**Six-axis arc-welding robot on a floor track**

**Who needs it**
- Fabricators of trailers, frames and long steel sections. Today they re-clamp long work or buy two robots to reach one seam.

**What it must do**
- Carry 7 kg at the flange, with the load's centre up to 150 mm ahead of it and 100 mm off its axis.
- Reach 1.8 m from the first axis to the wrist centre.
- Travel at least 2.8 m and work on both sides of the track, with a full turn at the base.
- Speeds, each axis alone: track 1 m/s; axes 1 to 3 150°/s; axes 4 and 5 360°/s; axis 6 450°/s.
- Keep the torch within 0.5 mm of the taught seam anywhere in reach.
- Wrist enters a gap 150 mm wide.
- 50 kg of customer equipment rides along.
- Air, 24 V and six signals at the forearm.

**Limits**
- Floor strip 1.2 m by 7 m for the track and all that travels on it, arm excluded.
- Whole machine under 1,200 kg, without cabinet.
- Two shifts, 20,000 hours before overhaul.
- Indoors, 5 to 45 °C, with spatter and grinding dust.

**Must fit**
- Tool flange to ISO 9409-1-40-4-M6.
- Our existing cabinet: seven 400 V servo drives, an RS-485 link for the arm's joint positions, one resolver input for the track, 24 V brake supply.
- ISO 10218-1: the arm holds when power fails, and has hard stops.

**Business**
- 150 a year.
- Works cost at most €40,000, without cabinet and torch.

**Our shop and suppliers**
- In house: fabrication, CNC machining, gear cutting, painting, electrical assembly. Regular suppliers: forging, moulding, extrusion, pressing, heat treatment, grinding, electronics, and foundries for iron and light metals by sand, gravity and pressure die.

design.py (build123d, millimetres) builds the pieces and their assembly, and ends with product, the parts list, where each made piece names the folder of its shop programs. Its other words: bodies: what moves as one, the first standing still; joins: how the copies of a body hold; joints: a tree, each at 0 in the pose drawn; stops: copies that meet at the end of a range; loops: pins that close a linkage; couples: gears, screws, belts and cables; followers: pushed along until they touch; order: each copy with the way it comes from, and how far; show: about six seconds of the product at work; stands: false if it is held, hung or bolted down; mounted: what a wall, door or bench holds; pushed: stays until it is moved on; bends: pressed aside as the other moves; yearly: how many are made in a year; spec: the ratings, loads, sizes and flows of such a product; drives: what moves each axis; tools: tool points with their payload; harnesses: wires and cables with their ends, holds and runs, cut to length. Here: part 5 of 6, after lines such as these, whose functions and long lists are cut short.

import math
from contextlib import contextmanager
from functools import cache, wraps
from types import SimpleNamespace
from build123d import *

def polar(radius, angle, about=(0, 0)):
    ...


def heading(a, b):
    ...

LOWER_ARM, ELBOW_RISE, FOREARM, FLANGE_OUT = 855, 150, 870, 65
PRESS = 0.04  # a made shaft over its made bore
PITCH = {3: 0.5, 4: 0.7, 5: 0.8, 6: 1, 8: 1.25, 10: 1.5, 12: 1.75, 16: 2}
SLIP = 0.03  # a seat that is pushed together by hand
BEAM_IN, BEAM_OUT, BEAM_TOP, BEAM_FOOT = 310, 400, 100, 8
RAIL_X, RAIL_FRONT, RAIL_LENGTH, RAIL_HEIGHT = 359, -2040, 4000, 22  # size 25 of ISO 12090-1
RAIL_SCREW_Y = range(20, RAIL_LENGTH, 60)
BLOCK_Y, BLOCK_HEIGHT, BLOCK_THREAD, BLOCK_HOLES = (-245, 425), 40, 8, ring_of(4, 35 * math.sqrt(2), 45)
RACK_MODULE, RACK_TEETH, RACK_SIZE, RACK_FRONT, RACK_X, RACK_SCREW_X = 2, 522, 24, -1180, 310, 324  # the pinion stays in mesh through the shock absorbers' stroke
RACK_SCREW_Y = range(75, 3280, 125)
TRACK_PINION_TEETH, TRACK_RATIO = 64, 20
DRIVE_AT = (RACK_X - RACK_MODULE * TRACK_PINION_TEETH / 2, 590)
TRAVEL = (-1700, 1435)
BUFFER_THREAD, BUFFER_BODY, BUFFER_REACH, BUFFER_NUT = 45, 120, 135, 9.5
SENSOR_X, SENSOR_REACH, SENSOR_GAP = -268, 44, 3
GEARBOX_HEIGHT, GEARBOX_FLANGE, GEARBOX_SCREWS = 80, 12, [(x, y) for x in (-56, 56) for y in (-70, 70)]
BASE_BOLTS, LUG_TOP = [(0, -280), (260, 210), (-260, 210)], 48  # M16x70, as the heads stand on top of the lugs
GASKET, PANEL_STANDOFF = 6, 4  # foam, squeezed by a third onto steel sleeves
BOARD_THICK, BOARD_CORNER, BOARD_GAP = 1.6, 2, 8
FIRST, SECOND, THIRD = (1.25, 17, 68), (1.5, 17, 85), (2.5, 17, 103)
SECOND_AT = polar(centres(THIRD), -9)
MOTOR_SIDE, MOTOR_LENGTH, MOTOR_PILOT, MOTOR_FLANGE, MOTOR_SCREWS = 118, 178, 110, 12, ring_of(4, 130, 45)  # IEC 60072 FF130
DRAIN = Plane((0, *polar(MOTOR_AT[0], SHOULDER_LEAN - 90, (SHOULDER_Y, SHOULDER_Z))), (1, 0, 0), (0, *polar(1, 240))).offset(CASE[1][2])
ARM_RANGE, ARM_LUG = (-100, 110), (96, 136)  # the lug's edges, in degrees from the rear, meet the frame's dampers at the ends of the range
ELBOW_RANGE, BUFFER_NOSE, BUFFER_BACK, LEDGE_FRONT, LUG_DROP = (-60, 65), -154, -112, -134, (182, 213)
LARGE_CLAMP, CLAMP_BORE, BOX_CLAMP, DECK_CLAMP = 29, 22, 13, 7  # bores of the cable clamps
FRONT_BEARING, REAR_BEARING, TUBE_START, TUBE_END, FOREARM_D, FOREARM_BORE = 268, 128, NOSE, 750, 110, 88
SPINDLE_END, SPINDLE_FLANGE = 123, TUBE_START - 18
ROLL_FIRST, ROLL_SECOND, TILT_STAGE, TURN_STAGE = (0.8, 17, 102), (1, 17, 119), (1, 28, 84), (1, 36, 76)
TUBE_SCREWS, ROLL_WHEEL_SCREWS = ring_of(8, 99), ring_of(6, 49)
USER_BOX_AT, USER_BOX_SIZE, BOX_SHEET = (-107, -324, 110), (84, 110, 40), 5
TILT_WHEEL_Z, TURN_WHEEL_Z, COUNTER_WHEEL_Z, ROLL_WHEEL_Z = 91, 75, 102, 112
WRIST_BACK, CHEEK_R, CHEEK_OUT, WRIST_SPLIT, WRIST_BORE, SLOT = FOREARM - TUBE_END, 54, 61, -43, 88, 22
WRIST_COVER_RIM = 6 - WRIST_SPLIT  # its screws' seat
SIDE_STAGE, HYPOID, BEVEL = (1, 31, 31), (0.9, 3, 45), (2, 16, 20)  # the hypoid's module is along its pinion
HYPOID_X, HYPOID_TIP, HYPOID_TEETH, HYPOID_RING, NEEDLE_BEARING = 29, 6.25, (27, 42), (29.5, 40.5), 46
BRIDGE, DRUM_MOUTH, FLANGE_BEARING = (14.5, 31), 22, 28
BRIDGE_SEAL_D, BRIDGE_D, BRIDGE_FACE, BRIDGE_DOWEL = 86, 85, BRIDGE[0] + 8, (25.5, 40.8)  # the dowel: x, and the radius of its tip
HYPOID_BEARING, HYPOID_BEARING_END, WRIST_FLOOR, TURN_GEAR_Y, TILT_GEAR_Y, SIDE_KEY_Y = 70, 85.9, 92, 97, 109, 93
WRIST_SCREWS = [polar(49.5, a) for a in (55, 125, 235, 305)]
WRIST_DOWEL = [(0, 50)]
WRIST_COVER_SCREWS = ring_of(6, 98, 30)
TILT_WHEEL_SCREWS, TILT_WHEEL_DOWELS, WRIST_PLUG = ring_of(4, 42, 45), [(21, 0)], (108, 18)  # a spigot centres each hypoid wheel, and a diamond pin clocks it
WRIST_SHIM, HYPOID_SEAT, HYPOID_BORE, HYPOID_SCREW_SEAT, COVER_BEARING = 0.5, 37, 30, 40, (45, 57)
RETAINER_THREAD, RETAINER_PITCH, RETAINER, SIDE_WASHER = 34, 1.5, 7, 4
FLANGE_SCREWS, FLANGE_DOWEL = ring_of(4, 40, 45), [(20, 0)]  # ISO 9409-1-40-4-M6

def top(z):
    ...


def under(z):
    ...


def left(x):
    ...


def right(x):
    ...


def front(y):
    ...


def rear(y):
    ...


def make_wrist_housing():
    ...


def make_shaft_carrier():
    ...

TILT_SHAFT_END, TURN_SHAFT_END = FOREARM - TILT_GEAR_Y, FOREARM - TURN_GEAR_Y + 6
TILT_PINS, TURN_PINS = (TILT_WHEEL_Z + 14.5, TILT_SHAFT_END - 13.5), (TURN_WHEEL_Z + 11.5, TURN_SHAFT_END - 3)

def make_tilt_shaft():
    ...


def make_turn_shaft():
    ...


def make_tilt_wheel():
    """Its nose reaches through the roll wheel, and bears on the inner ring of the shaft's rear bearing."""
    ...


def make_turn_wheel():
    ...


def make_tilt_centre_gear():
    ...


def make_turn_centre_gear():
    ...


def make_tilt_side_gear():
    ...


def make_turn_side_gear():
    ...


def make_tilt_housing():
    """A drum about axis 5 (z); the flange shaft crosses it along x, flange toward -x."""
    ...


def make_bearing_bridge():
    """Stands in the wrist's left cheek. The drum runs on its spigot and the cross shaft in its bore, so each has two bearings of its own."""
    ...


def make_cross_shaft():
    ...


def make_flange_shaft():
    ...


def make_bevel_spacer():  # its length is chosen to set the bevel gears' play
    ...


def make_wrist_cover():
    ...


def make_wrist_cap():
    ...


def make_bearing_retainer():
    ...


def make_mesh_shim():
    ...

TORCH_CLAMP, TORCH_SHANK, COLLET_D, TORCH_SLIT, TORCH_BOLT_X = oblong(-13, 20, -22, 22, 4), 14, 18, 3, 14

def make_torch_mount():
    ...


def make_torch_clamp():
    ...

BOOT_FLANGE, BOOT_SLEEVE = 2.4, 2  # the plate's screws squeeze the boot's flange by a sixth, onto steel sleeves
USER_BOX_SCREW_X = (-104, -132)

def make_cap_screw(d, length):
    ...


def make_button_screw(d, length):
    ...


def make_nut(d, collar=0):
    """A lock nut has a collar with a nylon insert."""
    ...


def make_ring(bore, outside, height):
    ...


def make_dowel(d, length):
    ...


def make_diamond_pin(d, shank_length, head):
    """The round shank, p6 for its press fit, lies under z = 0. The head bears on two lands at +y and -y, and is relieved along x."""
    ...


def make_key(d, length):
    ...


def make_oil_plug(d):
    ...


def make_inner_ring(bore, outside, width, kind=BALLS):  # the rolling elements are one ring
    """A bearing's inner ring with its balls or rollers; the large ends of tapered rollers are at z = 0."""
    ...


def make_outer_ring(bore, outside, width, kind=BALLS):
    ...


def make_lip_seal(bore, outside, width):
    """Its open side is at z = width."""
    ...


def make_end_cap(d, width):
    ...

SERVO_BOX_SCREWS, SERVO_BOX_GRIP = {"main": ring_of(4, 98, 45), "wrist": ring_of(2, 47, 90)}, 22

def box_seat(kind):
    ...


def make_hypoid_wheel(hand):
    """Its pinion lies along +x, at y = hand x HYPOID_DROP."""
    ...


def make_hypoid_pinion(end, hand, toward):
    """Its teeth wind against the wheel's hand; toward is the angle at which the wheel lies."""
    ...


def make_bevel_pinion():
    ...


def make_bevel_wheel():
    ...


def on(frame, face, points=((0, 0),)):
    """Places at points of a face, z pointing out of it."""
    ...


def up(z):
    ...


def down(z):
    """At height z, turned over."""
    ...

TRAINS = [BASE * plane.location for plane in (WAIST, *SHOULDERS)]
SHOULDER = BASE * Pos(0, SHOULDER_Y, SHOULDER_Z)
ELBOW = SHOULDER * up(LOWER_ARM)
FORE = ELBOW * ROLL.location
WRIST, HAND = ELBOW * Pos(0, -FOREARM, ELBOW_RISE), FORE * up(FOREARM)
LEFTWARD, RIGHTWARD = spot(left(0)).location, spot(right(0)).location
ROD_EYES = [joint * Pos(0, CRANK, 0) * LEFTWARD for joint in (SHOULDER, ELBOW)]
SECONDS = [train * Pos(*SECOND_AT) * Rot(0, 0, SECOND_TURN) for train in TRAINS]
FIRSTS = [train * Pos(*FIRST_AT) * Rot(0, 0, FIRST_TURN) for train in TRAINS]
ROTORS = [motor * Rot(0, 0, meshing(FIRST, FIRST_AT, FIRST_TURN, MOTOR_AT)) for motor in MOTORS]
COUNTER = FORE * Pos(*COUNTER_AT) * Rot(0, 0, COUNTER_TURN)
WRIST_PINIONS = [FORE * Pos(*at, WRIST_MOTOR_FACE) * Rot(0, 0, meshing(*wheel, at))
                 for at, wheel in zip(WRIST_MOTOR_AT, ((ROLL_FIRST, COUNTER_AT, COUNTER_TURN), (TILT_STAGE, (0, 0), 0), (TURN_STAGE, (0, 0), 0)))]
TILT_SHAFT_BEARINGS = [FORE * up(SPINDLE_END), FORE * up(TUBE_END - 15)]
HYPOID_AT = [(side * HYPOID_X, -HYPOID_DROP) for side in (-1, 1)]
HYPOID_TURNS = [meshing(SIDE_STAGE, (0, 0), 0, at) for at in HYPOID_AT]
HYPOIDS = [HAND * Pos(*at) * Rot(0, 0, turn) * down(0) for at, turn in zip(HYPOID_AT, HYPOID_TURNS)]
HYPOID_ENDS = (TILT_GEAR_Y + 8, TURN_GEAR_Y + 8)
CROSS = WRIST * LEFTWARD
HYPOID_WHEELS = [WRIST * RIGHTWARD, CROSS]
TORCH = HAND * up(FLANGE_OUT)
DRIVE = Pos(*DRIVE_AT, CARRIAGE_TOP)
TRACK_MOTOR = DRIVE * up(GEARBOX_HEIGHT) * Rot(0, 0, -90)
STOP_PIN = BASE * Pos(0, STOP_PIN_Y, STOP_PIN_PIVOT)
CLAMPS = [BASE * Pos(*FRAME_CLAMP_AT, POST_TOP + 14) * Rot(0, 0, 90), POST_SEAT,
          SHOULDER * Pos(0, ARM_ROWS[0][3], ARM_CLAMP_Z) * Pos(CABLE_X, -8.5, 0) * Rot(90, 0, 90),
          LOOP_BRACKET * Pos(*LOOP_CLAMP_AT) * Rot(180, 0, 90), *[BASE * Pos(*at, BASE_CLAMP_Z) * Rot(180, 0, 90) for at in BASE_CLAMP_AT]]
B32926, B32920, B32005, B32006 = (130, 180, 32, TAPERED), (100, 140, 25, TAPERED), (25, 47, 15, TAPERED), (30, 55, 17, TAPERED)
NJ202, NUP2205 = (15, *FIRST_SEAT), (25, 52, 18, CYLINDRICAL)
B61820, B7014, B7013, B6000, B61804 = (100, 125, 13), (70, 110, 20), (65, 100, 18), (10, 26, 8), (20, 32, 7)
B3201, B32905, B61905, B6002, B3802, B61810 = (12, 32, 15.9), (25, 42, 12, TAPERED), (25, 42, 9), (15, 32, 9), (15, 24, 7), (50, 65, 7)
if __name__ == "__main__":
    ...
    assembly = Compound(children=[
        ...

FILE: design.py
        *[place * make_cap_screw(6, 16) for place in on(FORE, under(ROLL_WHEEL_Z + 6.5), ROLL_WHEEL_SCREWS)],  # Roll wheel screw
        FORE * make_shaft_carrier(),  # Shaft carrier-1
        FORE * make_tilt_shaft(),  # Tilt shaft-1
        *[place * make_inner_ring(*B61804) for place in TILT_SHAFT_BEARINGS],  # Shaft bearing inner
        *[place * make_outer_ring(*B61804) for place in TILT_SHAFT_BEARINGS],  # Shaft bearing outer
        *[FORE * seat * make_lip_seal(20, 28, 4) for seat in (down(SPINDLE_END + 13), up(TUBE_END - 21))],  # Tube seal
        FORE * make_tilt_wheel(),  # Tilt wheel-1
        FORE * make_tilt_centre_gear(),  # Tilt centre gear-1
        *[FORE * Pos(7.5, 0, z) * LEFTWARD * make_dowel(4, 6) for z in TILT_PINS],  # Tilt pin
        FORE * make_turn_shaft(),  # Turn shaft-1
        *[FORE * up(z) * make_ring(10.08, 14 + PRESS, 10) for z in (TILT_WHEEL_Z + 3.5, TILT_SHAFT_END - 13.5)],  # Shaft bush
        *[FORE * seat * make_lip_seal(10, 14, 3) for seat in (down(TILT_WHEEL_Z + 3), up(TILT_SHAFT_END - 3))],  # Bush seal
        FORE * make_turn_wheel(),  # Turn wheel-1
        FORE * make_turn_centre_gear(),  # Turn centre gear-1
        *[FORE * Pos(-10, 0, z) * LEFTWARD * make_dowel(3, 20) for z in TURN_PINS],  # Turn pin

        WRIST * make_wrist_housing(),  # Wrist housing-1
        *[place * make_cap_screw(5, 25) for place in on(WRIST, front(107), WRIST_SCREWS)],  # Wrist screw
        FORE * Pos(*WRIST_DOWEL[0], TUBE_END - 6) * make_dowel(4, 12),  # Wrist dowel-1
        WRIST * RIGHTWARD * make_wrist_cover(),  # Wrist cover-1
        *[place * make_cap_screw(4, 14) for place in on(WRIST, right(-WRIST_COVER_RIM), WRIST_COVER_SCREWS)],  # Wrist cover screw
        WRIST * LEFTWARD * make_wrist_cap(),  # Wrist cap-1
        *[place * make_oil_plug(8) for face in (left(56), right(-56)) for place in on(WRIST, face, [WRIST_PLUG])],  # Wrist plug
        HYPOIDS[0] * make_hypoid_pinion(HYPOID_ENDS[0], 1, HYPOID_TURNS[0] + 180),  # Tilt hypoid pinion-1
        HYPOIDS[1] * make_hypoid_pinion(HYPOID_ENDS[1], -1, HYPOID_TURNS[1]),  # Turn hypoid pinion-1
        *[place * up(NEEDLE_BEARING) * make_ring(15 + SLIP, 21 + PRESS, 12) for place in HYPOIDS],  # Needle bearing
        *[place * up(HYPOID_BEARING) * make_inner_ring(*B3201) for place in HYPOIDS],  # Hypoid bearing inner
        *[place * up(HYPOID_BEARING) * make_outer_ring(*B3201) for place in HYPOIDS],  # Hypoid bearing outer
        *[place * up(HYPOID_BEARING_END) * make_bearing_retainer() for place in HYPOIDS],  # Bearing retainer
        *[place * up(SIDE_KEY_Y) * make_key(12, 10) for place in HYPOIDS],  # Side key
        HYPOIDS[0] * make_tilt_side_gear(),  # Tilt side gear-1
        HYPOIDS[1] * make_turn_side_gear(),  # Turn side gear-1
        *[place * up(z) * make_ring(5.3, 16, SIDE_WASHER) for place, z in zip(HYPOIDS, HYPOID_ENDS)],  # Side washer
        *[place * up(z + SIDE_WASHER) * make_cap_screw(5, 14) for place, z in zip(HYPOIDS, HYPOID_ENDS)],  # Side screw
        WRIST * LEFTWARD * make_tilt_housing(),  # Tilt housing-1
        WRIST * RIGHTWARD * up(15.5) * make_lip_seal(72, WRIST_BORE, 6),  # Tilt seal-1
        CROSS * up(16) * make_lip_seal(72, BRIDGE_SEAL_D, 6),  # Bridge seal-1
        *[wheel * up(HYPOID_SEAT - WRIST_SHIM) * make_mesh_shim() for wheel in HYPOID_WHEELS],  # Mesh shim
        HYPOID_WHEELS[0] * make_hypoid_wheel(1),  # Tilt hypoid wheel-1
        HYPOID_WHEELS[1] * make_hypoid_wheel(-1),  # Turn hypoid wheel-1
        *[place * make_cap_screw(4, 8) for wheel in HYPOID_WHEELS for place in on(wheel, top(HYPOID_SCREW_SEAT), TILT_WHEEL_SCREWS)],  # Hypoid screw
        *[place * make_diamond_pin(4, 4.5, 5.5) for wheel in HYPOID_WHEELS for place in on(wheel, top(HYPOID_SEAT - WRIST_SHIM), TILT_WHEEL_DOWELS)],  # Hypoid dowel
        WRIST * RIGHTWARD * up(COVER_BEARING[0]) * make_inner_ring(*B32905),  # Cover bearing inner-1
        WRIST * RIGHTWARD * up(COVER_BEARING[0]) * make_outer_ring(*B32905),  # Cover bearing outer-1
        WRIST * RIGHTWARD * up(COVER_BEARING[1]) * make_ring(35, 41.8, WRIST_SHIM),  # Cover shim-1
        CROSS * make_cross_shaft(),  # Cross shaft-1
        CROSS * make_bearing_bridge(),  # Bearing bridge-1
        WRIST * Pos(BRIDGE_DOWEL[0], 0) * down(-BRIDGE_DOWEL[1]) * make_dowel(4, 12),  # Bridge dowel-1
        CROSS * up(BRIDGE[0]) * make_inner_ring(*B61810),  # Bridge bearing inner-1
        CROSS * up(BRIDGE[0]) * make_outer_ring(*B61810),  # Bridge bearing outer-1
        CROSS * up(BRIDGE[1] - 9) * make_inner_ring(*B61905),  # Drum bearing inner-1
        CROSS * up(BRIDGE[1] - 9) * make_outer_ring(*B61905),  # Drum bearing outer-1
        CROSS * up(48) * make_inner_ring(*B6002),  # Cheek bearing inner-1
        CROSS * up(48) * make_outer_ring(*B6002),  # Cheek bearing outer-1
        CROSS * up(57) * make_ring(28, 31.8, WRIST_SHIM),  # Cheek shim-1
        CROSS * make_bevel_pinion(),  # Bevel pinion-1
        HAND * down(0) * make_bevel_wheel(),  # Bevel wheel-1
        HAND * make_flange_shaft(),  # Flange shaft-1
        HAND * make_bevel_spacer(),  # Bevel spacer-1
        HAND * up(FLANGE_BEARING) * make_inner_ring(*B3802),  # Flange bearing inner-1
        HAND * up(FLANGE_BEARING) * make_outer_ring(*B3802),  # Flange bearing outer-1
        HAND * down(-FLANGE_BEARING) * make_inner_ring(*B3802),  # Heel bearing inner-1
        HAND * down(-FLANGE_BEARING) * make_outer_ring(*B3802),  # Heel bearing outer-1
        HAND * down(40) * make_lip_seal(18, 24, 4),  # Flange seal-1
        HAND * down(-FLANGE_BEARING - 7) * make_ring(4.3, 17.5, 1.5),  # Heel washer-1
        HAND * down(-FLANGE_BEARING - 8.5) * make_button_screw(4, 10),  # Heel screw-1
        *[HAND * down(z) * make_end_cap(24, 5) for z in (-36.2, 9 - WRIST_FLOOR)],  # Heel cap
        TORCH * make_torch_mount(),  # Torch mount-1
        TORCH * Pos(*FLANGE_DOWEL[0], -6) * make_dowel(6, 12),  # Torch dowel-1
        *[place * make_button_screw(6, 12) for place in on(TORCH, top(6), FLANGE_SCREWS)],  # Torch screw
        TORCH * up(36) * make_torch_clamp(),  # Torch clamp-1
        *[place * make_cap_screw(6, 55) for place in on(TORCH, rear(22), [(TORCH_BOLT_X, 48)])],  # Torch bolt
        *[place * make_nut(6, 1.8) for place in on(TORCH, front(-22), [(TORCH_BOLT_X, 48)])],  # Torch nut
    ])


# ======== Product
ORANGE, BLACK, STEEL, ZINC = "#d9531e paint", "black paint", "steel", "zinc steel"
IRON, DUCTILE, A356, ALU, S235 = "cast iron", "ductile iron", "aluminium A356", "aluminium 6061-T6", "mild steel S235"
GEAR_STEEL, SHAFT_STEEL, SHEET = "case-hardening steel 16MnCr5", "alloy steel 42CrMo4", "steel DC01"
EXTRUDED, RUBBER, FOAM, POM = "aluminium 6063-T6", "rubber NR", "foam", "acetal (POM)"


def made(material, finish, *names):
    return {name: {"folder": name.lower().replace(" ", "_"), "material": material, "finish": finish} for name in names}


def bought(what, grams, finish=STEEL, material="steel", **more):
    return {"bought": what, "grams": grams, "finish": finish, "material": material, **more}


def standard(finish, parts):
    return {name: {"bought": what, "finish": finish} for what, names in parts.items() for name in names.split(", ")}


def thread(male, d, start, end, at=(0, 0), pitch=None):
    return {"male": male, "d": d, "pitch": pitch or PITCH[d], "from": [*at, start], "to": [*at, end]}


def bearing(name, what, sizes, grams, inner=0.6):
    return {f"{name} bearing {ring}": bought(f"{what} {sizes[0]}x{sizes[1]}x{sizes[2]}", round(grams * share, 1)) for ring, share in (("inner", inner), ("outer", 1 - inner))}


def seal(sizes, grams, finish="black rubber"):
    return bought(f"radial shaft seal {sizes}", grams, finish, "rubber NBR")


def servo(name, what, finish, grams):
    kind, parts = name.lower(), zip(("motor", "rotor", "brake", "resolver", "motor box"), grams, (finish, STEEL, "blackened steel", "copper", finish))
    unit = {f"{name} {part}": bought(what, g, look) for part, g, look in parts}
    unit[f"{name} motor"]["threads"] = [thread(False, 4, box_seat(kind), box_seat(kind) - 10, at) for at in SERVO_BOX_SCREWS.get(kind, ())]
    return unit


def n(name, first, last=None):
    """Copies first to last of a piece; with one number, the first so many."""
    first, last = (first, last) if last else (1, first)
    return [f"{name}-{k}" for k in range(first, last + 1)]


def one(names, k=1):
    return [f"{name}-{k}" for name in names.split(", ")]


def batch(name, size, k):
    """The k-th set of so many copies."""
    return n(name, size * (k - 1) + 1, size * k)


def rings(name, *numbers):
    return [f"{name} bearing {ring}-{k}" for k in numbers or (1,) for ring in ("inner", "outer")]


def point(place, x=0, y=0, z=0):
    return [round(v, 3) for v in (place * Pos(x, y, z)).position]


def way(place, x=0, y=0, z=1):
    return [round(v, 6) for v in (place * Pos(x, y, z)).position - place.position]


# Screws in the gear cases and on what turns are set with thread-locker, and cover joints, pressed caps and the rear panel's threads with sealant; neither is drawn
# Axes 1 to 3 and the wrist run in oil; the upper arm's gears, the elbow and the tie rod's eyes are greased for life
PIECES = {
    **made(IRON, ORANGE, "Base", "Frame", "Gear cover", "Sump cover"),
    **made(DUCTILE, ORANGE, "Lower arm", "Crank", "Tie rod"),
    **made(A356, ORANGE, "Upper arm", "Wrist housing"),
    **made(ALU, ORANGE, "Shoulder cap", "Elbow cap", "Motor plate", "Forearm tube", "Wrist cover", "Wrist cap"),
    **made(ALU, "aluminium", "Shaft carrier", "Torch mount", "Torch clamp"),
    **made(GEAR_STEEL, STEEL, "Output wheel", "Second shaft", "Second wheel", "First shaft", "First wheel", "Motor pinion", "Roll pinion", "Tilt pinion", "Turn pinion",
           "Countershaft", "Counter wheel", "Roll wheel", "Tilt wheel", "Turn wheel", "Tilt centre gear", "Turn centre gear", "Tilt side gear", "Turn side gear", "Track pinion"),
    **made(SHAFT_STEEL, STEEL, "Neck", "Elbow shaft", "Rod pin", "Forearm spindle", "Tilt shaft", "Turn shaft", "Cross shaft", "Flange shaft", "Bevel spacer"),
    **made(SHAFT_STEEL, ORANGE, "Output shaft", "Tilt housing"),
    **made(SHAFT_STEEL, ZINC, "Stop pin"),
    **made(S235, ORANGE, "Carriage plate", "Pedestal side", "Pedestal end", "Top plate", "Deck tube", "Cross tube", "Deck", "Rear panel", "Cable post", "Loop bracket", "Box bracket"),
    **made(SHEET, ORANGE, "Deck guard"),
    **made(S235, BLACK, "Tie", "Shim", "End stop", "Switch flag"),
    **made(SHEET, BLACK, "Rail hood"),
    **made(SHAFT_STEEL, "blackened steel", "Bearing retainer", "Stop dog"),
    **made("galvanised steel DX51D", ZINC, "Trough"),
    **made(EXTRUDED, BLACK, "Rack beam", "Plain beam"),
    **made(RUBBER, "#c98a1e rubber", "Arm buffer"),
    **made(RUBBER, "black rubber", "Arm damper"),
    **made(RUBBER, "black rubber", "Rod pad"),
    **made(FOAM, "black rubber", "Panel gasket"),  # closed-cell EPDM
    **made("FR4", "green", "Brake board", "Measuring board"),
    **made(SHAFT_STEEL, STEEL, "Long rod pin", "Bearing bridge"),
    **made("spring steel", STEEL, "Mesh shim"),
    **made(POM, "black plastic", "Neck liner", "Glide bar"),
    **made(SHEET, ZINC, "Boot plate", "Boot flap"),
    **standard(ORANGE, {"ISO4762 M8x35": "Cover screw", "ISO4762 M8x25": "Sump screw, Motor screw", "ISO4762 M6x14": "Bracket screw, Post screw", "ISO4762 M6x20": "Plate screw",
                        "ISO4762 M6x16": "Panel screw", "ISO4762 M5x16": "Wrist motor screw", "ISO4762 M5x25": "Wrist screw", "ISO4762 M4x14": "Wrist cover screw",
                        "ISO4762 M8x12": "Base screw", "ISO4762 M4x30": "Main box screw, Wrist box screw"}),
    **standard("blackened steel", {
        "ISO4762 M16x70": "Base bolt", "ISO4762 M12x50": "Neck screw", "ISO4762 M12x45": "Arm screw", "ISO4762 M12x60": "Crank screw", "ISO4762 M10x20": "Wheel screw",
        "ISO4762 M8x30": "Gearbox screw", "ISO4762 M8x25": "Track motor screw", "ISO4762 M6x25": "Rail screw", "ISO4762 M6x30": "Rack screw, Block screw",
        "ISO4762 M6x16": "Roll wheel screw", "ISO4762 M5x30": "Tube screw", "ISO4762 M4x8": "Hypoid screw", "ISO7380 M8x16": "Rod screw", "ISO7380 M6x10": "Hood screw",
        "ISO4762 M5x14": "Side screw", "ISO7380 M4x10": "Heel screw", "ISO4026 M8x16": "Elbow set screw"}),
    **standard(ZINC, {
        "ISO4017 M10x20": "Beam bolt, Pinion bolt, Elbow bolt, Pin bolt", "ISO4017 M10x90": "End stop bolt", "ISO4032 M12": "Anchor nut", "ISO7040 M6": "Clamp nut, Torch nut, Deck nut",
        "ISO7089 M16": "Base washer", "ISO4762 M6x55": "Torch bolt", "ISO4762 M6x16": "Flag screw", "ISO4762 M6x20": "Junction screw", "ISO7380 M6x16": "Buffer screw, Chain screw",
        "ISO7380 M6x14": "Guard screw, Boot screw", "ISO7380 M6x12": "Trough screw, Track earth screw, Base earth screw, Pad screw, Torch screw", "ISO7380 M5x14": "Loop screw",
        "ISO7380 M5x12": "Box screw", "ISO7380 M5x10": "Battery screw", "ISO7380 M5x6": "Earth screw", "ISO7380 M3x6": "Board screw", "ISO7380 M6x20": "Glide screw", "ISO4762 M4x10": "Socket screw"}),
    **standard("black rubber", {"ORING 110x2": "Main O-ring", "ORING 50x1.5": "Wrist O-ring"}),  # NBR
    **standard(STEEL, {"ISO2338 10x50": "Stop pivot", "ISO2338 8x22": "Cover dowel", "ISO2338 4x30": "Motor pin", "ISO2338 6x16": "Plate dowel",
                       "ISO2338 4x6": "Tilt pin", "ISO2338 3x20": "Turn pin, Wrist motor pin", "ISO2338 6x12": "Torch dowel",
                       "ISO2338 8x20": "Neck dowel", "ISO2338 4x12": "Wrist dowel, Bridge dowel", "ISO2338 12x30": "Base dowel",
                       "ISO2338 8x28": "Damper pin"}),
    **servo("Main", "AC servo motor 8 Nm 3300 rpm 400 V 6 A with 24 V brake, resolver, shaft seal and a 30 mm shaft in a 6206", ORANGE, (6700, 2450, 1100, 150, 450)),
    **servo("Wrist", "AC servo motor 1.3 Nm 4500 rpm 400 V 1.5 A with 24 V brake, resolver, shaft seal and a 20 mm shaft in a 6004", ORANGE, (1220, 560, 280, 70, 120)),
    **servo("Track", "AC servo motor 8 Nm 3000 rpm 400 V 6 A with 24 V brake, resolver and shaft seal", BLACK, (8800, 2600, 1200, 150)),
    **bearing("Neck", "tapered roller bearing 32926", B32926, 2400), **bearing("Main", "tapered roller bearing 32920", B32920, 1150),
    **bearing("Second", "tapered roller bearing 32005", B32005, 115), **bearing("Elbow", "tapered roller bearing 32006", B32006, 170),
    **bearing("First", "cylindrical roller bearing NJ202 C3", NJ202, 48, 0.25), **bearing("Crank", "ball bearing 61820-2RS C3", B61820, 310),
    **bearing("Rod", "cylindrical roller bearing NUP2205 C3", NUP2205, 175),
    **bearing("Nose", "angular contact bearing 7014 AC", B7014, 600), **bearing("Tail", "angular contact bearing 7013 AC", B7013, 440),
    **bearing("Small", "ball bearing 6000-2RS C3", B6000, 19), **bearing("Shaft", "ball bearing 61804-2RS C3", B61804, 18), **bearing("Cover", "tapered roller bearing 32905", B32905, 65),
    **bearing("Drum", "ball bearing 61905", B61905, 45), **bearing("Cheek", "angular contact bearing 7002", B6002, 30),
    **bearing("Hypoid", "double-row angular contact bearing 3201", B3201, 58), **bearing("Flange", "double-row angular contact bearing 3802", B3802, 11),
    **bearing("Heel", "double-row angular contact bearing 3802", B3802, 11), **bearing("Bridge", "ball bearing 61810", B61810, 52),
    **{name: bought(f"hardened diamond locating pin {size}, shank p6", grams) for name, size, grams in (
        ("Base diamond pin", "12x30", 20), ("Wheel dowel", "10x20", 9.2), ("Cover diamond pin", "8x20", 6), ("Hub dowel", "8x20", 6),
        ("Plate diamond pin", "6x16", 2.9), ("Hypoid dowel", "4x10", 0.8))},
    "Needle bearing": bought("drawn cup needle roller bearing HK1512 15x21x12", 11),
    "Wave washer": bought("wave spring washer 21x25.5x0.3, free height 2", 0.4, "blackened steel", "spring steel", flexible=True),
    "Earth washer": bought("toothed lock washer DIN 6798 A 5.3", 0.2, ZINC), "Toothed washer": bought("toothed lock washer DIN 6798 A 6.4", 0.3, ZINC),
    "Shaft bush": bought("oiled sintered bronze bush 10x14x10, bore 10.08", 5, "bronze", "sintered bronze"),  # pressing in leaves 0.04 of play
    "Neck seal": seal("130x160x12", 95), "Main seal": seal("100x125x12", 65), "Nose seal": seal("110x130x12 with dust lip", 60, ORANGE), "Elbow seal": seal("30x47x7", 12),
    "Tilt seal": seal("72x88x6", 20), "Bridge seal": seal("72x86x6", 18),
    "Flange seal": seal("18x24x4", 2), "Rod seal": seal("30x40x4", 5), "Tube seal": seal("20x28x4", 3), "Bush seal": seal("10x14x3", 0.5),
    "Rod cap": bought("end cap seal 52x7", 14, ORANGE, "rubber NBR"), "Heel cap": bought("end cap seal 24x5", 3, "black rubber", "rubber NBR"),
    "Access cap": bought("end cap seal 12x4", 0.8, "black rubber", "rubber NBR"),
    "Output cap": bought("end cap seal 50x10", 18, "black rubber", "rubber NBR"), "Button cap": bought("sealing cap for a push button, hole 10", 0.9, "black rubber", "silicone"),
    **{f"{name} shim": bought(f"shim ring {size}", grams) for name, size, grams in (
        ("Main", "128x140x1", 19), ("Second", "37x47x1", 5), ("Elbow", "10.5x28x1", 4), ("Tail", "65x75x1", 8.6), ("Cover", "35x42x0.5", 1.6), ("Cheek", "28x32x0.5", 0.7))},
    **{f"{name} sleeve": bought(f"spacer sleeve 6.2x8x{length}", round(0.16 * length, 1), ZINC) for name, length in (("Panel", PANEL_STANDOFF), ("Buffer", 9), ("Pad", 5), ("Boot", BOOT_SLEEVE))},
    **{name: bought(f"parallel key DIN 6885 A {size}", grams) for name, size, grams in (
        ("Second key", "8x7x18", 7), ("First key", "6x6x16", 4), ("Counter key", "5x5x14", 2.5), ("Side key", "4x4x10", 1.1))},
    **{name: bought(f"washer {size}", grams) for name, size, grams in (
        ("Pinion washer", "10.5x40x3", 27), ("Elbow washer", "10.5x40x3", 27), ("Pin washer", "10.5x40x3", 27), ("Rod washer", "8.4x30x2", 10), ("Block washer", "6.4x17x3", 4.5),
        ("Side washer", "5.3x16x4, hardened", 5.6), ("Heel washer", "4.3x17.5x1.5", 2.7))},
    **{f"{axis} hypoid {part}": bought(f"hypoid gear set 3:45, {hand} hand, hardened and lapped", grams, threads=tapped_end)
       for axis, hand, end in zip(("Tilt", "Turn"), ("right", "left"), HYPOID_ENDS) for part, grams, tapped_end in (("wheel", 235, []), ("pinion", 85, [thread(False, 5, end - 0.5, end - 12)]))},
    "Bevel pinion": bought("hardened bevel gear module 2, 16 teeth, hexagon bore 12", 29), "Bevel wheel": bought("hardened bevel gear module 2, 20 teeth, hexagon bore 12", 68),
    "Gearbox case": bought("planetary gearbox 20:1, size 120", 4200, BLACK, threads=[thread(False, 8, GEARBOX_HEIGHT, GEARBOX_HEIGHT - 18, at) for at in MOTOR_SCREWS]),
    "Gearbox carrier": bought("planetary gearbox 20:1, size 120", 1700, threads=[thread(False, 10, -57, -35)]),
    "Gearbox sun": bought("planetary gearbox 20:1, size 120", 320),
    "Rail": bought("profile rail size 25 x 4000", 12800),

    "Block": bought("ball guide block size 25 with wipers", 510, threads=[thread(False, 6, BLOCK_HEIGHT, BLOCK_HEIGHT - BLOCK_THREAD, at) for at in BLOCK_HOLES]),
    "Rack": bought("hardened and ground rack module 2, 24x24x3280", 13400),  # two butted lengths
    **{name: bought("closed energy chain 180x50, bend radius 195", grams, "black plastic", "PA6-GF30") for name, grams in (("Energy chain", 6700), ("Energy chain lower run", 5800))},
    "Anchor": bought("floor anchor stud M12", 53, ZINC, threads=[thread(True, 12, 60, 0)]),
    "End buffer": bought("hydraulic shock absorber M45x1.5, stroke 50, 680 J", 1360, "blackened steel", threads=[thread(True, BUFFER_THREAD, BUFFER_BODY / 2, -BUFFER_BODY / 2, pitch=1.5)]),
    "End buffer nut": bought("locking ring M45x1.5", 65, "blackened steel", threads=[thread(False, BUFFER_THREAD, 0, BUFFER_NUT, pitch=1.5)]),
    "Limit switch": bought("inductive limit switch M18x1 24 V, range 5 mm, normally closed", 60, "nickel", "brass", threads=[thread(True, 18, 0, -SENSOR_REACH, pitch=1)]),
    "Eye bolt": bought("eye bolt DIN 580 M16, shank shortened to 19", 280, ZINC, threads=[thread(True, 16, 0, -19)]),
    "Junction box": bought("junction box IP66 240x160x90 with terminals and M12 socket", 800, "light grey plastic", "ABS"),
    "Forearm box": bought("die-cast terminal box 84x110x40 with sockets", 380, ORANGE, "aluminium",
                          threads=[thread(False, 5, 0, 8, (x - USER_BOX_AT[0], ELBOW_RISE - USER_BOX_AT[2])) for x in USER_BOX_SCREW_X]),
    "Boot": bought("rubber lever boot 22/52 with flange", 50, "black rubber", "rubber NBR"),
    "Grommet": bought("split clamping grommet 22/36", 11, "black rubber", "rubber NBR"),
    **{f"{name} clamp": bought(f"rubber-lined split cable clamp {bore} with M6 stud", 12 + bore, ZINC, threads=[thread(True, 6, 0, -14)])
       for name, bore in (("Large", LARGE_CLAMP), ("Cable", CLAMP_BORE), ("Box", BOX_CLAMP), ("Deck", DECK_CLAMP))},
    "Oil plug": bought("magnetic oil plug DIN 908 M16x1.5", 24, ORANGE, threads=[thread(True, 16, 0, -12, pitch=1.5)]),
    "Breather": bought("gearbox breather valve M16x1.5 with splash baffle and filter, opens at 0.2 bar", 28, "brass", "brass", threads=[thread(True, 16, 0, -10, pitch=1.5)]),
    "Drain plug": bought("taper oil plug DIN 906 M12x1.5", 5, ORANGE, threads=[thread(True, 12, 0, -8, pitch=1.5)]),
    "Base plug": bought("blanking plug M16x1.5", 4, "black plastic", "PA6", threads=[thread(True, 16, 0, -12, pitch=1.5)]),
    "Wrist plug": bought("oil plug DIN 908 M8x1", 4, ORANGE, threads=[thread(True, 8, 0, -6, pitch=1)]),
    "Power socket": bought("heavy-duty bulkhead connector size 10B, 27 poles + PE, 500 V 10 A, with shrouded headers at its back", 210, "grey paint", "aluminium"),
    "Signal socket": bought("M23 receptacle 12-pole with a shrouded header at its back", 60, "nickel", "zinc", threads=[thread(True, 20, 0, -16, pitch=1.5)]),
    "Air fitting": bought("bulkhead push-in fitting 8 mm", 35, "nickel", "brass", threads=[thread(True, 16, 0, -16, pitch=1.5)]),
    "Light pipe": bought("panel light pipe 5 mm", 0.3, "clear", "PC"),
    "Board spacer": bought("hexagon spacer M3x8 male-female", 1.6, "brass", "brass", threads=[thread(True, 3, 0, -4.5), thread(False, 3, BOARD_GAP, 2)]),
    "Battery": bought("lithium battery pack 7.2 V 8.5 Ah with fuse and blocking diode, in its holder", 150, "black plastic", "ABS", threads=[thread(False, 5, 0, 8, (x, 0)) for x in (-25, 25)]),
}
PIECES["Bearing retainer"]["threads"] = [thread(True, RETAINER_THREAD, RETAINER, 0, pitch=RETAINER_PITCH)]
PIECES["Wrist housing"]["threads"] = [{"male": False, "d": RETAINER_THREAD, "pitch": RETAINER_PITCH, "from": [x, WRIST_FLOOR, z], "to": [x, WRIST_FLOOR - RETAINER, z]} for x, z in HYPOID_AT]

AXES = (1, 2, 3)
BODIES = {
    "track": [],
    # The energy chain rolls between track and carriage; its lower run is one solid on the track, its bend and upper run another on the carriage
    "carriage": one("Energy chain, Carriage plate, Top plate, Cross tube, Deck, Junction box, Deck guard, Gearbox case, Track motor, Track brake, Track resolver, Base, Stop pivot, Boot plate, Boot, "
                    "Rear panel, Panel gasket, Light pipe, Power socket, Air fitting, Earth screw, Brake board, Measuring board, Battery, Deck clamp, Neck, Neck dowel, Neck bearing inner, "
                    "Output wheel, Wheel dowel, Main bearing inner, Neck liner, Boot flap, Base plug, Earth washer, Base dowel, Base diamond pin")
    + [c for name, count in (("Block", 4), ("Block screw", 16), ("Pedestal side", 2), ("Pedestal end", 2), ("Deck tube", 2), ("Junction screw", 2), ("Guard screw", 4), ("Eye bolt", 4),
                             ("Limit switch", 2), ("Gearbox screw", 4), ("Track motor screw", 4), ("Base washer", 3), ("Base bolt", 3), ("Boot sleeve", 2), ("Boot screw", 2), ("Panel screw", 6),
                             ("Block washer", 16), ("Deck nut", 6), ("Panel sleeve", 6), ("Button cap", 6), ("Base screw", 2), ("Socket screw", 4),
                             ("Signal socket", 2), ("Board spacer", 8), ("Board screw", 8), ("Battery screw", 2), ("Neck screw", 10), ("Wheel screw", 6)) for c in n(name, count)]
    + n("Chain screw", 3, 4) + n("Cable clamp", 5, 6) + ["Large clamp-2"] + n("Toothed washer", 2, 4) + n("Base earth screw", 3),
    "track pinion": one("Gearbox carrier, Track pinion, Pinion washer, Pinion bolt"),
    "track rotor": one("Track rotor, Gearbox sun"),
    "stop pin": one("Stop pin"),
    "frame": one("Frame, Sump cover, Neck bearing outer, Neck seal, Cable post, Clamp nut, Breather, Stop dog")
    + [c for name, count in (("Sump screw", 12), ("Gear cover", 2), ("Cover screw", 24), ("Cover dowel", 3), ("Shoulder cap", 2), ("Oil plug", 3), ("Main bearing outer", 5), ("Main seal", 3),
                             ("Second bearing outer", 6), ("First bearing outer", 6), ("Main motor", 3), ("Main brake", 3), ("Main resolver", 3), ("Motor screw", 12), ("Post screw", 2),
                             ("Cable clamp", 2), ("Main shim", 3), ("Second shim", 3), ("Main O-ring", 3), ("Main motor box", 3),
                             ("Main box screw", 12), ("Drain plug", 2), ("Arm damper", 2), ("Damper pin", 4), ("Cover diamond pin", 3)) for c in n(name, count)],
    **{f"second shaft {k}": one("Second shaft, Second key, Second wheel", k) + batch("Second bearing inner", 2, k) for k in AXES},
    **{f"first shaft {k}": one("First shaft, First key, First wheel", k) + batch("First bearing inner", 2, k) for k in AXES},
    **{f"rotor {k}": one("Main rotor, Motor pinion, Motor pin", k) for k in AXES},
    "lower arm": one("Lower arm, Output shaft, Output cap, Crank bearing outer, Arm buffer, Rod pad, Pad sleeve, Pad screw, Grommet, Elbow shaft, Elbow set screw")
    + one("Output wheel, Wheel dowel, Clamp nut", 2) + n("Hub dowel", 3) + n("Buffer sleeve", 2) + n("Elbow shim", 2) + n("Access cap", 2)
    + batch("Wheel screw", 6, 2) + n("Main bearing inner", 2, 3) + n("Arm screw", 8) + n("Buffer screw", 2) + n("Elbow bearing inner", 2) + n("Elbow washer", 2) + n("Elbow bolt", 2) + ["Cable clamp-3"],
    "crank": one("Crank, Crank bearing inner, Rod pin, Pin washer, Pin bolt, Rod bearing inner, Rod washer, Rod screw") + one("Output shaft, Output cap", 2) + one("Output wheel, Wheel dowel", 3) + batch("Wheel screw", 6, 3)
    + n("Main bearing inner", 4, 5) + n("Crank screw", 8) + n("Hub dowel", 4, 6) + n("Access cap", 3, 4),
    "tie rod": one("Tie rod") + n("Rod bearing outer", 2) + n("Rod seal", 2) + n("Rod cap", 2),
    "upper arm": one("Upper arm, Motor plate, Loop bracket, Box bracket, Forearm box, Nose bearing outer, Tail bearing outer, Nose seal, Long rod pin, Wave washer, Plate dowel, Plate diamond pin")
    + one("Pin washer, Pin bolt, Rod bearing inner, Rod washer, Rod screw", 2) + n("Wrist motor box", 3) + n("Wrist box screw", 6)
    + [c for name, count in (("Elbow bearing outer", 2), ("Elbow seal", 2), ("Elbow cap", 2), ("Plate screw", 6), ("Wrist motor", 3), ("Wrist brake", 3), ("Wrist resolver", 3),
                             ("Wrist motor screw", 12), ("Wrist O-ring", 3), ("Small bearing outer", 3), ("Loop screw", 2), ("Bracket screw", 2), ("Box screw", 2)) for c in n(name, count)]
    + ["Cable clamp-4", "Box clamp-1"] + n("Clamp nut", 3, 4),
    "countershaft": one("Countershaft, Counter key, Counter wheel") + n("Small bearing inner", 2),
    **{f"rotor {k + 3}": one("Wrist rotor, Wrist motor pin", k) + one(pinion) for k, pinion in zip(AXES, ("Roll pinion", "Tilt pinion", "Turn pinion"))},
    "forearm": one("Forearm spindle, Forearm tube, Nose bearing inner, Tail bearing inner, Roll wheel, Shaft carrier, Wrist housing, Wrist cover, Wrist cap, Tail shim, Tilt seal, "
                   "Cover bearing outer, Cover shim, Cheek bearing outer, Cheek shim, Wrist dowel, Bearing bridge, Bridge bearing inner, Drum bearing outer, Bridge seal, Bridge dowel")
    + [c for name, count in (("Tube screw", 8), ("Roll wheel screw", 6), ("Shaft bearing outer", 2), ("Wrist screw", 4), ("Wrist cover screw", 6), ("Hypoid bearing outer", 2),
                             ("Bearing retainer", 2), ("Tube seal", 2), ("Wrist plug", 2), ("Needle bearing", 2)) for c in n(name, count)] + ["Heel cap-2"],
    "tilt shaft": one("Tilt shaft, Tilt wheel, Tilt centre gear") + n("Tilt pin", 2) + n("Shaft bearing inner", 2) + n("Shaft bush", 2) + n("Bush seal", 2),
    "turn shaft": one("Turn shaft, Turn wheel, Turn centre gear") + n("Turn pin", 2) + ["Small bearing inner-3"],
    "tilt hypoid": one("Tilt hypoid pinion, Tilt side gear, Hypoid bearing inner, Side key, Side washer, Side screw"),
    "turn hypoid": one("Turn hypoid pinion, Turn side gear") + one("Hypoid bearing inner, Side key, Side washer, Side screw", 2),
    "cross shaft": one("Cross shaft, Turn hypoid wheel, Drum bearing inner, Cheek bearing inner, Bevel pinion") + n("Hypoid screw", 5, 8) + one("Hypoid dowel, Mesh shim", 2),
    "tilt housing": one("Tilt housing, Tilt hypoid wheel, Mesh shim, Cover bearing inner, Bridge bearing outer, Flange bearing outer, Heel bearing outer, Flange seal, Heel cap")
    + n("Hypoid screw", 4) + one("Hypoid dowel"),
    "flange": one("Flange shaft, Bevel wheel, Bevel spacer, Flange bearing inner, Heel bearing inner, Heel washer, Heel screw, Torch mount, Torch dowel, Torch clamp, Torch bolt, Torch nut")
    + n("Torch screw", 4),
}

# What is pressed into or onto each piece. Dowels (m6), seals, end caps and the two drive shafts (bought ground to k6) are drawn at their nominal size
# The rings of the pinion shafts' bearings are pressed apart, each into its own seat. Those of the other roller bearings go in together in the order; the fitter presses each into its own seat first
PRESSED = {
    "Frame-1": ["Main bearing outer-1", "Main bearing outer-2", "Main bearing outer-4", *n("Main seal", 3), *n("Cover dowel", 3), *n("Cover diamond pin", 3),
                *[f"{name} bearing outer-{k}" for name in ("First", "Second") for k in (2, 3, 5)], "Stop dog-1", *n("Damper pin", 4)],
    **{f"Arm damper-{k}": batch("Damper pin", 2, k) for k in (1, 2)},
    "Sump cover-1": one("Neck bearing outer, Neck seal, First bearing outer, Second bearing outer"),
    **{f"Gear cover-{k}": [f"Main bearing outer-{2 * k + 1}", f"Shoulder cap-{k}", *one("First bearing outer, Second bearing outer", 2 * k + 2)] for k in (1, 2)},
    "Neck-1": one("Neck bearing inner, Main bearing inner, Wheel dowel, Neck dowel, Neck liner"), "Top plate-1": one("Base dowel, Base diamond pin"),
    **{f"Output shaft-{k}": [*n("Main bearing inner", 2 * k, 2 * k + 1), f"Wheel dowel-{k + 1}", f"Output cap-{k}", *batch("Hub dowel", 3, k), *batch("Access cap", 2, k)] for k in (1, 2)},
    **{f"{name} shaft-{k}": [f"{name} wheel-{k}", *batch(f"{name} bearing inner", 2, k)] for name in ("First", "Second") for k in AXES},
    **{f"Main rotor-{k}": one("Motor pinion, Motor pin", k) for k in AXES},
    **{f"Wrist rotor-{k}": [f"Wrist motor pin-{k}", f"{name} pinion-1"] for k, name in zip(AXES, ("Roll", "Tilt", "Turn"))},
    "Base-1": one("Stop pivot"), "Boot plate-1": one("Boot"), "Rear panel-1": n("Button cap", 6),
    "Lower arm-1": one("Grommet"), "Crank-1": one("Crank bearing inner, Rod pin"),
    "Tie rod-1": n("Rod bearing outer", 2) + n("Rod seal", 2) + n("Rod cap", 2), "Rod pin-1": ["Rod bearing inner-1"], "Long rod pin-1": ["Rod bearing inner-2"],
    "Elbow shaft-1": n("Elbow bearing inner", 2),
    "Upper arm-1": n("Elbow bearing outer", 2) + n("Elbow seal", 2) + n("Elbow cap", 2) + one("Nose bearing outer, Tail bearing outer, Nose seal, Long rod pin") + ["Small bearing outer-2"],
    "Motor plate-1": ["Small bearing outer-3", *one("Plate dowel, Plate diamond pin")],
    "Countershaft-1": one("Counter wheel, Small bearing inner"),
    "Forearm spindle-1": one("Nose bearing inner, Tail bearing inner, Shaft bearing outer, Roll wheel"), "Forearm tube-1": one("Shaft carrier, Wrist dowel"),
    "Tilt shaft-1": n("Shaft bearing inner", 2) + n("Shaft bush", 2) + n("Bush seal", 2), "Tilt wheel-1": ["Tilt pin-1"], "Tilt centre gear-1": ["Tilt pin-2"],
    "Turn shaft-1": n("Turn pin", 2) + ["Small bearing inner-3"],
    "Wrist housing-1": n("Hypoid bearing outer", 2) + n("Needle bearing", 2) + one("Tilt seal, Bridge seal, Cheek bearing outer, Wrist cap, Bearing bridge, Bridge dowel") + ["Heel cap-2"],
    "Wrist cover-1": one("Cover bearing outer"), "Bearing bridge-1": one("Drum bearing outer"), "Bevel wheel-1": one("Heel bearing inner"),
    "Tilt hypoid pinion-1": ["Hypoid bearing inner-1"], "Turn hypoid pinion-1": ["Hypoid bearing inner-2"],
    "Tilt housing-1": one("Cover bearing inner, Bridge bearing outer, Flange bearing outer, Heel bearing outer, Flange seal, Heel cap, Hypoid dowel"),
    "Cross shaft-1": one("Drum bearing inner, Cheek bearing inner, Bevel pinion") + ["Hypoid dowel-2"], "Flange shaft-1": one("Flange bearing inner, Bevel wheel, Torch dowel"),
}
GLUED = [("Light pipe-1", "Rear panel-1"), ("Crank bearing outer-1", "Lower arm-1"), ("Elbow shaft-1", "Lower arm-1")]
# MAG stitch welds
WELDED = [(wall, plate_) for wall in n("Pedestal side", 2) + n("Pedestal end", 2) for plate_ in one("Carriage plate, Top plate")] + [
    (tube, other) for tube in n("Deck tube", 2) for other in one("Top plate, Cross tube, Deck")] + [("Cross tube-1", "Deck-1"), ("Boot flap-1", "Boot plate-1")]

X, Y, Z, NX, NY, NZ = [1, 0, 0], [0, 1, 0], [0, 0, 1], [-1, 0, 0], [0, -1, 0], [0, 0, -1]


def hinge(name, parent, child, place, axis, span=None):
    return {"name": name, "type": "hinge", "on": parent, "moves": child, "at": point(place), "axis": axis, **({"range": span} if span else {})}


def shaft_in(parent, name, place, axis):
    return hinge(name, parent, name, place, axis)


def mesh(follows, drive, ratio, follower, driver, **more):
    return {"follows": follows, "drive": drive, "ratio": ratio, "between": [follower, driver], **more}


def step_up(stage):
    return -stage[2] / stage[1]


JOINTS = [
    {"name": "travel", "type": "slide", "on": "track", "moves": "carriage", "at": [RAIL_X, 0, BEAM_TOP + 11], "axis": Y, "range": TRAVEL},
    hinge("axis 1", "carriage", "frame", TRAINS[0] * up(150), Z, [-180, 180]),
    hinge("axis 2", "frame", "lower arm", SHOULDER, X, list(ARM_RANGE)),
    hinge("axis 3", "lower arm", "upper arm", ELBOW, X, list(ELBOW_RANGE)),
    hinge("axis 4", "upper arm", "forearm", FORE * up(200), NY, [-185, 185]),
    hinge("axis 5", "forearm", "tilt housing", WRIST, X, [-115, 115]),
    hinge("axis 6", "tilt housing", "flange", WRIST, NY, [-400, 400]),
    shaft_in("frame", "crank", SHOULDER, X),
    shaft_in("crank", "tie rod", ROD_EYES[0], X),
    hinge("stop pin", "carriage", "stop pin", STOP_PIN, Y, [-11, 11]),
    shaft_in("carriage", "track pinion", DRIVE, Z),
    shaft_in("carriage", "track rotor", TRACK_MOTOR, Z),
    *[shaft_in("frame", f"{name} {k}", places[k - 1] * up(z), Z if k == 1 else X) for k in AXES
      for name, places, z in (("second shaft", SECONDS, 180), ("first shaft", FIRSTS, 180), ("rotor", ROTORS, 0))],
    shaft_in("upper arm", "countershaft", COUNTER * up(100), NY),
    *[shaft_in("upper arm", f"rotor {k + 3}", WRIST_PINIONS[k - 1], NY) for k in AXES],
    shaft_in("forearm", "tilt shaft", FORE * up(130), NY),
    shaft_in("forearm", "turn shaft", FORE * up(130), NY),
    shaft_in("forearm", "tilt hypoid", HYPOIDS[0] * up(78), NY),
    shaft_in("forearm", "turn hypoid", HYPOIDS[1] * up(78), NY),
    shaft_in("forearm", "cross shaft", CROSS * up(40), X),
]

COUPLES = [
    mesh("track pinion", "travel", -math.degrees(1 / (RACK_X - DRIVE_AT[0])), "Track pinion-1", "Rack-1"),
    mesh("track rotor", "track pinion", TRACK_RATIO, "Gearbox sun-1", "Gearbox carrier-1", unit=True),
    *[couple for k in AXES for couple in (
        mesh(f"second shaft {k}", f"axis {k}", step_up(THIRD) * (-1 if k == 1 else 1), f"Second shaft-{k}", f"Output wheel-{k}") if k < 3 else
        mesh("second shaft 3", "crank", step_up(THIRD), "Second shaft-3", "Output wheel-3"),
        mesh(f"first shaft {k}", f"second shaft {k}", step_up(SECOND), f"First shaft-{k}", f"Second wheel-{k}"),
        mesh(f"rotor {k}", f"first shaft {k}", step_up(FIRST), f"Motor pinion-{k}", f"First wheel-{k}"))],
    mesh("countershaft", "axis 4", step_up(ROLL_SECOND), "Countershaft-1", "Roll wheel-1"),
    mesh("rotor 4", "countershaft", step_up(ROLL_FIRST), "Roll pinion-1", "Counter wheel-1"),
    mesh("tilt hypoid", "axis 5", step_up(HYPOID), "Tilt hypoid pinion-1", "Tilt hypoid wheel-1"),
    mesh("tilt shaft", "tilt hypoid", -1, "Tilt centre gear-1", "Tilt side gear-1"),
    # The motors of axes 5 and 6 stand on the upper arm, so they also turn with axis 4; a couple has one driver
    mesh("rotor 5", "tilt shaft", step_up(TILT_STAGE), "Tilt pinion-1", "Tilt wheel-1"),
    # The cross shaft also turns with axis 5
    mesh("cross shaft", "axis 6", -step_up(BEVEL), "Bevel pinion-1", "Bevel wheel-1"),
    mesh("turn hypoid", "cross shaft", -step_up(HYPOID), "Turn hypoid pinion-1", "Turn hypoid wheel-1"),
    mesh("turn shaft", "turn hypoid", -1, "Turn centre gear-1", "Turn side gear-1"),
    mesh("rotor 6", "turn shaft", step_up(TURN_STAGE), "Turn pinion-1", "Turn wheel-1"),
]


def put(copies, side=None, travel=None):
    """A step of the assembly: from one side, or along a path of moves."""
    step = {"put": [copies] if isinstance(copies, str) else copies}
    return step if side is None else {**step, "path": side} if travel is None else {**step, "from": side, "travel": travel}


def group(name, *steps):
    return {"group": name, "steps": list(steps)}


def pinion_shafts(k):
    """Wheel and inner rings go onto each shaft under the bench press."""
    return [group(f"{name} shaft {k}", put(f"{name} shaft-{k}"), put(f"{name} key-{k}", way(places[k - 1], 1, 0, 0), 30), put(f"{name} wheel-{k}", way(TRAINS[k - 1], z=side), 80),
                  put(f"{name} bearing inner-{2 * k - 1}", way(TRAINS[k - 1], z=-1), 20), put(f"{name} bearing inner-{2 * k}", way(TRAINS[k - 1]), 20))
            for name, places, side in (("First", FIRSTS, -1), ("Second", SECONDS, 1))]


def outer_rings(k):
    return one("First bearing outer, Second bearing outer", k)


def in_mesh(k):
    """The output wheel runs between the second shaft's wheel and its rollers, so the two are meshed from the side and go into the case together."""
    return put(f"@Second shaft {k}", way(TRAINS[k - 1], *polar(1, heading((0, 0), SECOND_AT)), 0), 70)


def motor_fixed(name, screws, k, out):
    """The screws of a motor's flange, then its connection box."""
    return [put(batch(screws, 4, k), out, 210), put(f"{name} motor box-{k}", out, 50), put(batch(f"{name} box screw", len(SERVO_BOX_SCREWS[name.lower()]), k), out, 45)]


def wheel_on(k, shaft):
    out = way(TRAINS[k - 1])
    return [put(shaft), put(f"Wheel dowel-{k}", out, 110), put(f"Output wheel-{k}", out, 110), put(batch("Wheel screw", 6, k), out, 110), put(rings("Main", 2 * k - 1), out, 60)]


def main_motor(k):
    out = way(TRAINS[k - 1])
    return [group(f"motor {k}", put(one("Main motor, Main rotor, Main brake, Main resolver", k)), put(f"Motor pinion-{k}", way(TRAINS[k - 1], z=-1), 40),
                  put(f"Motor pin-{k}", way(ROTORS[k - 1], 1, 0, 0), 130), put(f"Main O-ring-{k}", way(TRAINS[k - 1], z=-1), 80)),
            put(f"@motor {k}", out, 520 if k == 1 else 120), *motor_fixed("Main", "Motor screw", k, out)]


def shoulder_train(k):
    out = way(TRAINS[k - 1])
    return [put(one("Cover dowel, Cover diamond pin, Main shim", k), out, 70), put(batch("Access cap", 2, k - 1), out, 20),
            group(f"cover {k}", put(f"Gear cover-{k - 1}"), put(f"Second shim-{k}", way(TRAINS[k - 1], z=-1), 40), put(outer_rings(2 * k), way(TRAINS[k - 1], z=-1), 40)),
            put(f"@cover {k}", out, 80),
            put(batch("Cover screw", 12, k - 1), out, 90), put([f"Shoulder cap-{k - 1}", f"Oil plug-{k}"], out, 30), *main_motor(k)]


def output_shaft(k):
    return [put(outer_rings(2 * k - 1), way(TRAINS[k - 1]), 130), *pinion_shafts(k), put(f"@First shaft {k}", way(TRAINS[k - 1]), 130),
            group(f"output {k}", *wheel_on(k, f"Output shaft-{k - 1}"), put(rings("Main", 2 * k - 2) + batch("Hub dowel", 3, k - 1), way(TRAINS[k - 1], z=-1), 70),
                  put(f"Output cap-{k - 1}", way(TRAINS[k - 1]), 20), in_mesh(k)), put(f"@output {k}", way(TRAINS[k - 1]), 200)]


ORDER = [
    # track
    put(n("Anchor", 24)), put(n("Shim", 24), Z, 70), put(n("Tie", 12), Z, 70), put(n("Anchor nut", 24), Z, 50), put(one("Rack beam, Plain beam"), Z, 60), put(n("Beam bolt", 48), Z, 100),
    put(n("Rail", 2) + one("Rack"), Z, 30), put(n("Rail screw", 2 * len(RAIL_SCREW_Y)) + n("Rack screw", len(RACK_SCREW_Y)), Z, 45),
    group("trough", put("Trough-1"), put(n("Glide bar", 2), Z, 120), put(n("Glide screw", 6), NZ, 30)), put("@trough", Z, 130),
    put(["Trough-2", "Toothed washer-1"], Z, 120), put(n("Trough screw", 5) + one("Large clamp, Track earth screw"), Z, 130),
    put(n("Block", 4), Y, 3600), put("Energy chain lower run-1", Z, 130), put(n("Chain screw", 2), Z, 130),
    # carriage
    group("carriage", put("Carriage plate-1"), put(n("Pedestal side", 2), Z, 20), put(n("Pedestal end", 2), Z, 170), put("Top plate-1", Z, 20),
          put("Deck tube-1", X, 150), put("Deck tube-2", NX, 150), put("Cross tube-1", NY, 50), put("Deck-1", Z, 30),
          put(one("Gearbox case, Gearbox carrier, Gearbox sun"), Z, 250), put(n("Gearbox screw", 4), Z, 200), put("Track pinion-1", NZ, 50), put("Pinion washer-1", NZ, 20),
          put("Pinion bolt-1", NZ, 30), put(n("Eye bolt", 4) + one("Base dowel, Base diamond pin, Deck clamp"), Z, 30), put(n("Limit switch", 2), Z, 50),
          put("Junction box-1", Z, 100), put(n("Junction screw", 2), Z, 110), put("Deck guard-1", Z, 120), put(n("Guard screw", 4), Z, 125), put(n("Deck nut", 6), NZ, 230)),
    put("@carriage", Z, 400), put(n("Block washer", 16), Z, 50), put(n("Block screw", 16), Z, 50),
    put("Energy chain-1", Z, 130), put(n("Chain screw", 3, 4) + ["Large clamp-2"], Z, 60),
    put(one("Track motor, Track rotor, Track brake, Track resolver"), Z, 280),
    *[put(batch("Track motor screw", 2, k), [[0, 0, 30], way(TRACK_MOTOR, 0, side * 21, 0), [0, 0, 210]]) for k, side in ((1, 1), (2, -1))],
    put(n("End stop", 4) + n("Switch flag", 2), Z, 200), put(n("End stop bolt", 16) + n("Flag screw", 4), Z, 200),
    put(n("End buffer", 2), Y, 100), put(n("End buffer", 3, 4), NY, 100), put(n("End buffer nut", 2), NY, 40), put(n("End buffer nut", 3, 4), Y, 40),
    put(n("Rail hood", 4), Z, 420), put(n("Hood screw", 6), X, 30), put(n("Hood screw", 7, 12), NX, 30),
    # axis 1 goes into the frame from below
    group("gearbox", put("Frame-1"), put("Main seal-1", Z, 20), put("Main seal-2", X, 150), put("Main seal-3", NX, 150), *pinion_shafts(1),
          put("Stop dog-1", NZ, 70), put(one("Main shim, Second shim"), NZ, 110), put(outer_rings(2), NZ, 100),
          group("neck", *wheel_on(1, "Neck-1"), put(rings("Neck") + one("Neck dowel"), NZ, 80), put("Neck liner-1", Z, 250), in_mesh(1)), put("@neck", NZ, 140),
          put("@First shaft 1", NZ, 180), put(one("Cover dowel, Cover diamond pin"), NZ, 30),
          group("sump cover", put("Sump cover-1"), put(outer_rings(1), Z, 40)), put("@sump cover", NZ, 160), put(n("Sump screw", 12) + ["Oil plug-1"], NZ, 140), put("Neck seal-1", NZ, 70),
          group("base", put("Base-1"), put(n("Base screw", 2) + one("Base plug"), Z, 60)), put("@base", NZ, 70), put(n("Neck screw", 10) + n("Cable clamp", 5, 6), NZ, 180),
          put("Cable post-1", Z, 440), put(n("Post screw", 2) + one("Cable clamp, Breather"), Z, 440),
          put("Cable clamp-2", way(CLAMPS[1]), 20), put("Clamp nut-1", way(CLAMPS[1], z=-1), 20), *main_motor(1),
          # axes 2 and 3
          put(n("Drain plug", 2), way(DRAIN.location), 30), put(n("Damper pin", 4), NX, 40), put(n("Arm damper", 2), NX, 40),
          group("lower arm", put("Lower arm-1"), put("Arm buffer-1", NY, 80),
                *[put(f"Buffer {part}-{k}", side, 30) for k, side in ((1, X), (2, NX)) for part in ("sleeve", "screw")],
                put(one("Rod pad, Grommet"), Y, 30), put("Pad sleeve-1", Y, 30), put("Pad screw-1", Y, 30), put("Cable clamp-3", [[0, -20, 0], [0, 0, -450]]), put("Clamp nut-2", Y, 20)),
          put("@lower arm", Z, 330), *output_shaft(2), put(n("Arm screw", 8), NX, 340),
          group("crank", put("Crank-1"), put("Rod pin-1", X, 50), put("Pin washer-1", NX, 50), put("Pin bolt-1", NX, 70), put(rings("Crank"), NX, 30)),
          put("@crank", [[46, 0, 0], [0, 260, 0]]), *output_shaft(3), put(n("Crank screw", 8), [[80, 0, 0], [0, 0, -150], [0, -400, 0]]),
          *shoulder_train(2), *shoulder_train(3),
          put("Stop pin-1", [[0, 0, 72], [0, -120, 0]]), put("Stop pivot-1", NY, 110),
          group("boot", put("Boot plate-1"), put("Boot flap-1", NY, 10), put("Boot-1", Z, 10), put(n("Boot sleeve", 2), Z, 10)),
          put("@boot", [[0, 0, 76], [0, -130, 0]]), put(n("Boot screw", 2), Z, 30)),
    put("@gearbox", Z, 200), *[put(f"Base {part}-{k}", [[0, 0, 110], [x, y, 0]]) for part in ("washer", "bolt") for k, (x, y) in enumerate(BASE_BOLTS, 1)],
    # upper arm
    group("upper arm", put("Upper arm-1"), put("Long rod pin-1", X, 80), put("Pin washer-2", NX, 30), put("Pin bolt-2", NX, 50),
          # each seal goes over the lead-in of its shaft in view, closed side first, and over the pin holes on a fitting sleeve
          group("shaft carrier", put("Shaft carrier-1"), put("Tube seal-2", NY, 30), put(rings("Shaft", 2), NY, 30)),
          group("tilt shaft", put("Tilt shaft-1"), put("Shaft bush-1", Y, 20), put("Shaft bush-2", NY, 20), put("@shaft carrier", NY, 40), put("Tilt centre gear-1", NY, 25), put("Tilt pin-2", [[15, 0, 0], [0, -20, 0]])),
          group("forearm", put("Forearm tube-1"), put("Forearm spindle-1", Y, 10), put(n("Tube screw", 8), Y, 220), put("Nose seal-1", Y, 200), put(rings("Nose"), Y, 170),
                put("@tilt shaft", NY, 670), put("Tube seal-1", Y, 50), put(rings("Shaft", 1), Y, 45),
                put("Turn shaft-1", NY, 700), put("Bush seal-1", Y, 35), put("Bush seal-2", NY, 25), put("Turn centre gear-1", NY, 20), put("Turn pin-2", X, 30)),
          put("@forearm", NY, 270), put(rings("Tail") + rings("Small", 2), Y, 90), put("Tail shim-1", Y, 70), put("Roll wheel-1", Y, 70), put(n("Roll wheel screw", 6), Y, 75),
          group("countershaft", put("Countershaft-1"), put("Counter key-1", way(COUNTER, 1, 0, 0), 10), put("Counter wheel-1", Y, 50), put(rings("Small", 1), Y, 10)),
          put("@countershaft", Y, 75), put("Tilt wheel-1", Y, 50), put("Tilt pin-1", [[40, 0, 0], [0, 60, 0]]),
          put("Turn wheel-1", Y, 30), put("Turn pin-1", [[52, 0, 0], [0, 40, 0]]), put(rings("Small", 3), Y, 10),
          put(one("Plate dowel, Plate diamond pin, Wave washer"), Y, 20), put("Motor plate-1", Y, 20), put(n("Plate screw", 6), Y, 30),
          *[step for k, name in zip(AXES, ("Roll", "Tilt", "Turn")) for step in (
              group(f"motor {k + 3}", put(one("Wrist motor, Wrist rotor, Wrist brake, Wrist resolver", k)), put(f"{name} pinion-1", NY, 25),
                    put(f"Wrist motor pin-{k}", way(WRIST_PINIONS[k - 1], 1, 0, 0), 70), put(f"Wrist O-ring-{k}", NY, 60)),
              put(f"@motor {k + 3}", Y, 280), *motor_fixed("Wrist", "Wrist motor screw", k, Y))],
          group("loop bracket", put("Loop bracket-1"), put(["Cable clamp-4", "Box clamp-1"], NZ, 20), put(n("Clamp nut", 3, 4), Z, 20)),
          put("@loop bracket", NZ, 140), put(n("Loop screw", 2), NZ, 20),
          put("Box bracket-1", NX, 40), put(n("Bracket screw", 2), NX, 30), put("Forearm box-1", NY, 20), put(n("Box screw", 2), Y, 20)),
    put("@upper arm", Z, 110), put("Elbow shaft-1", X, 220), put("Elbow set screw-1", Y, 40),
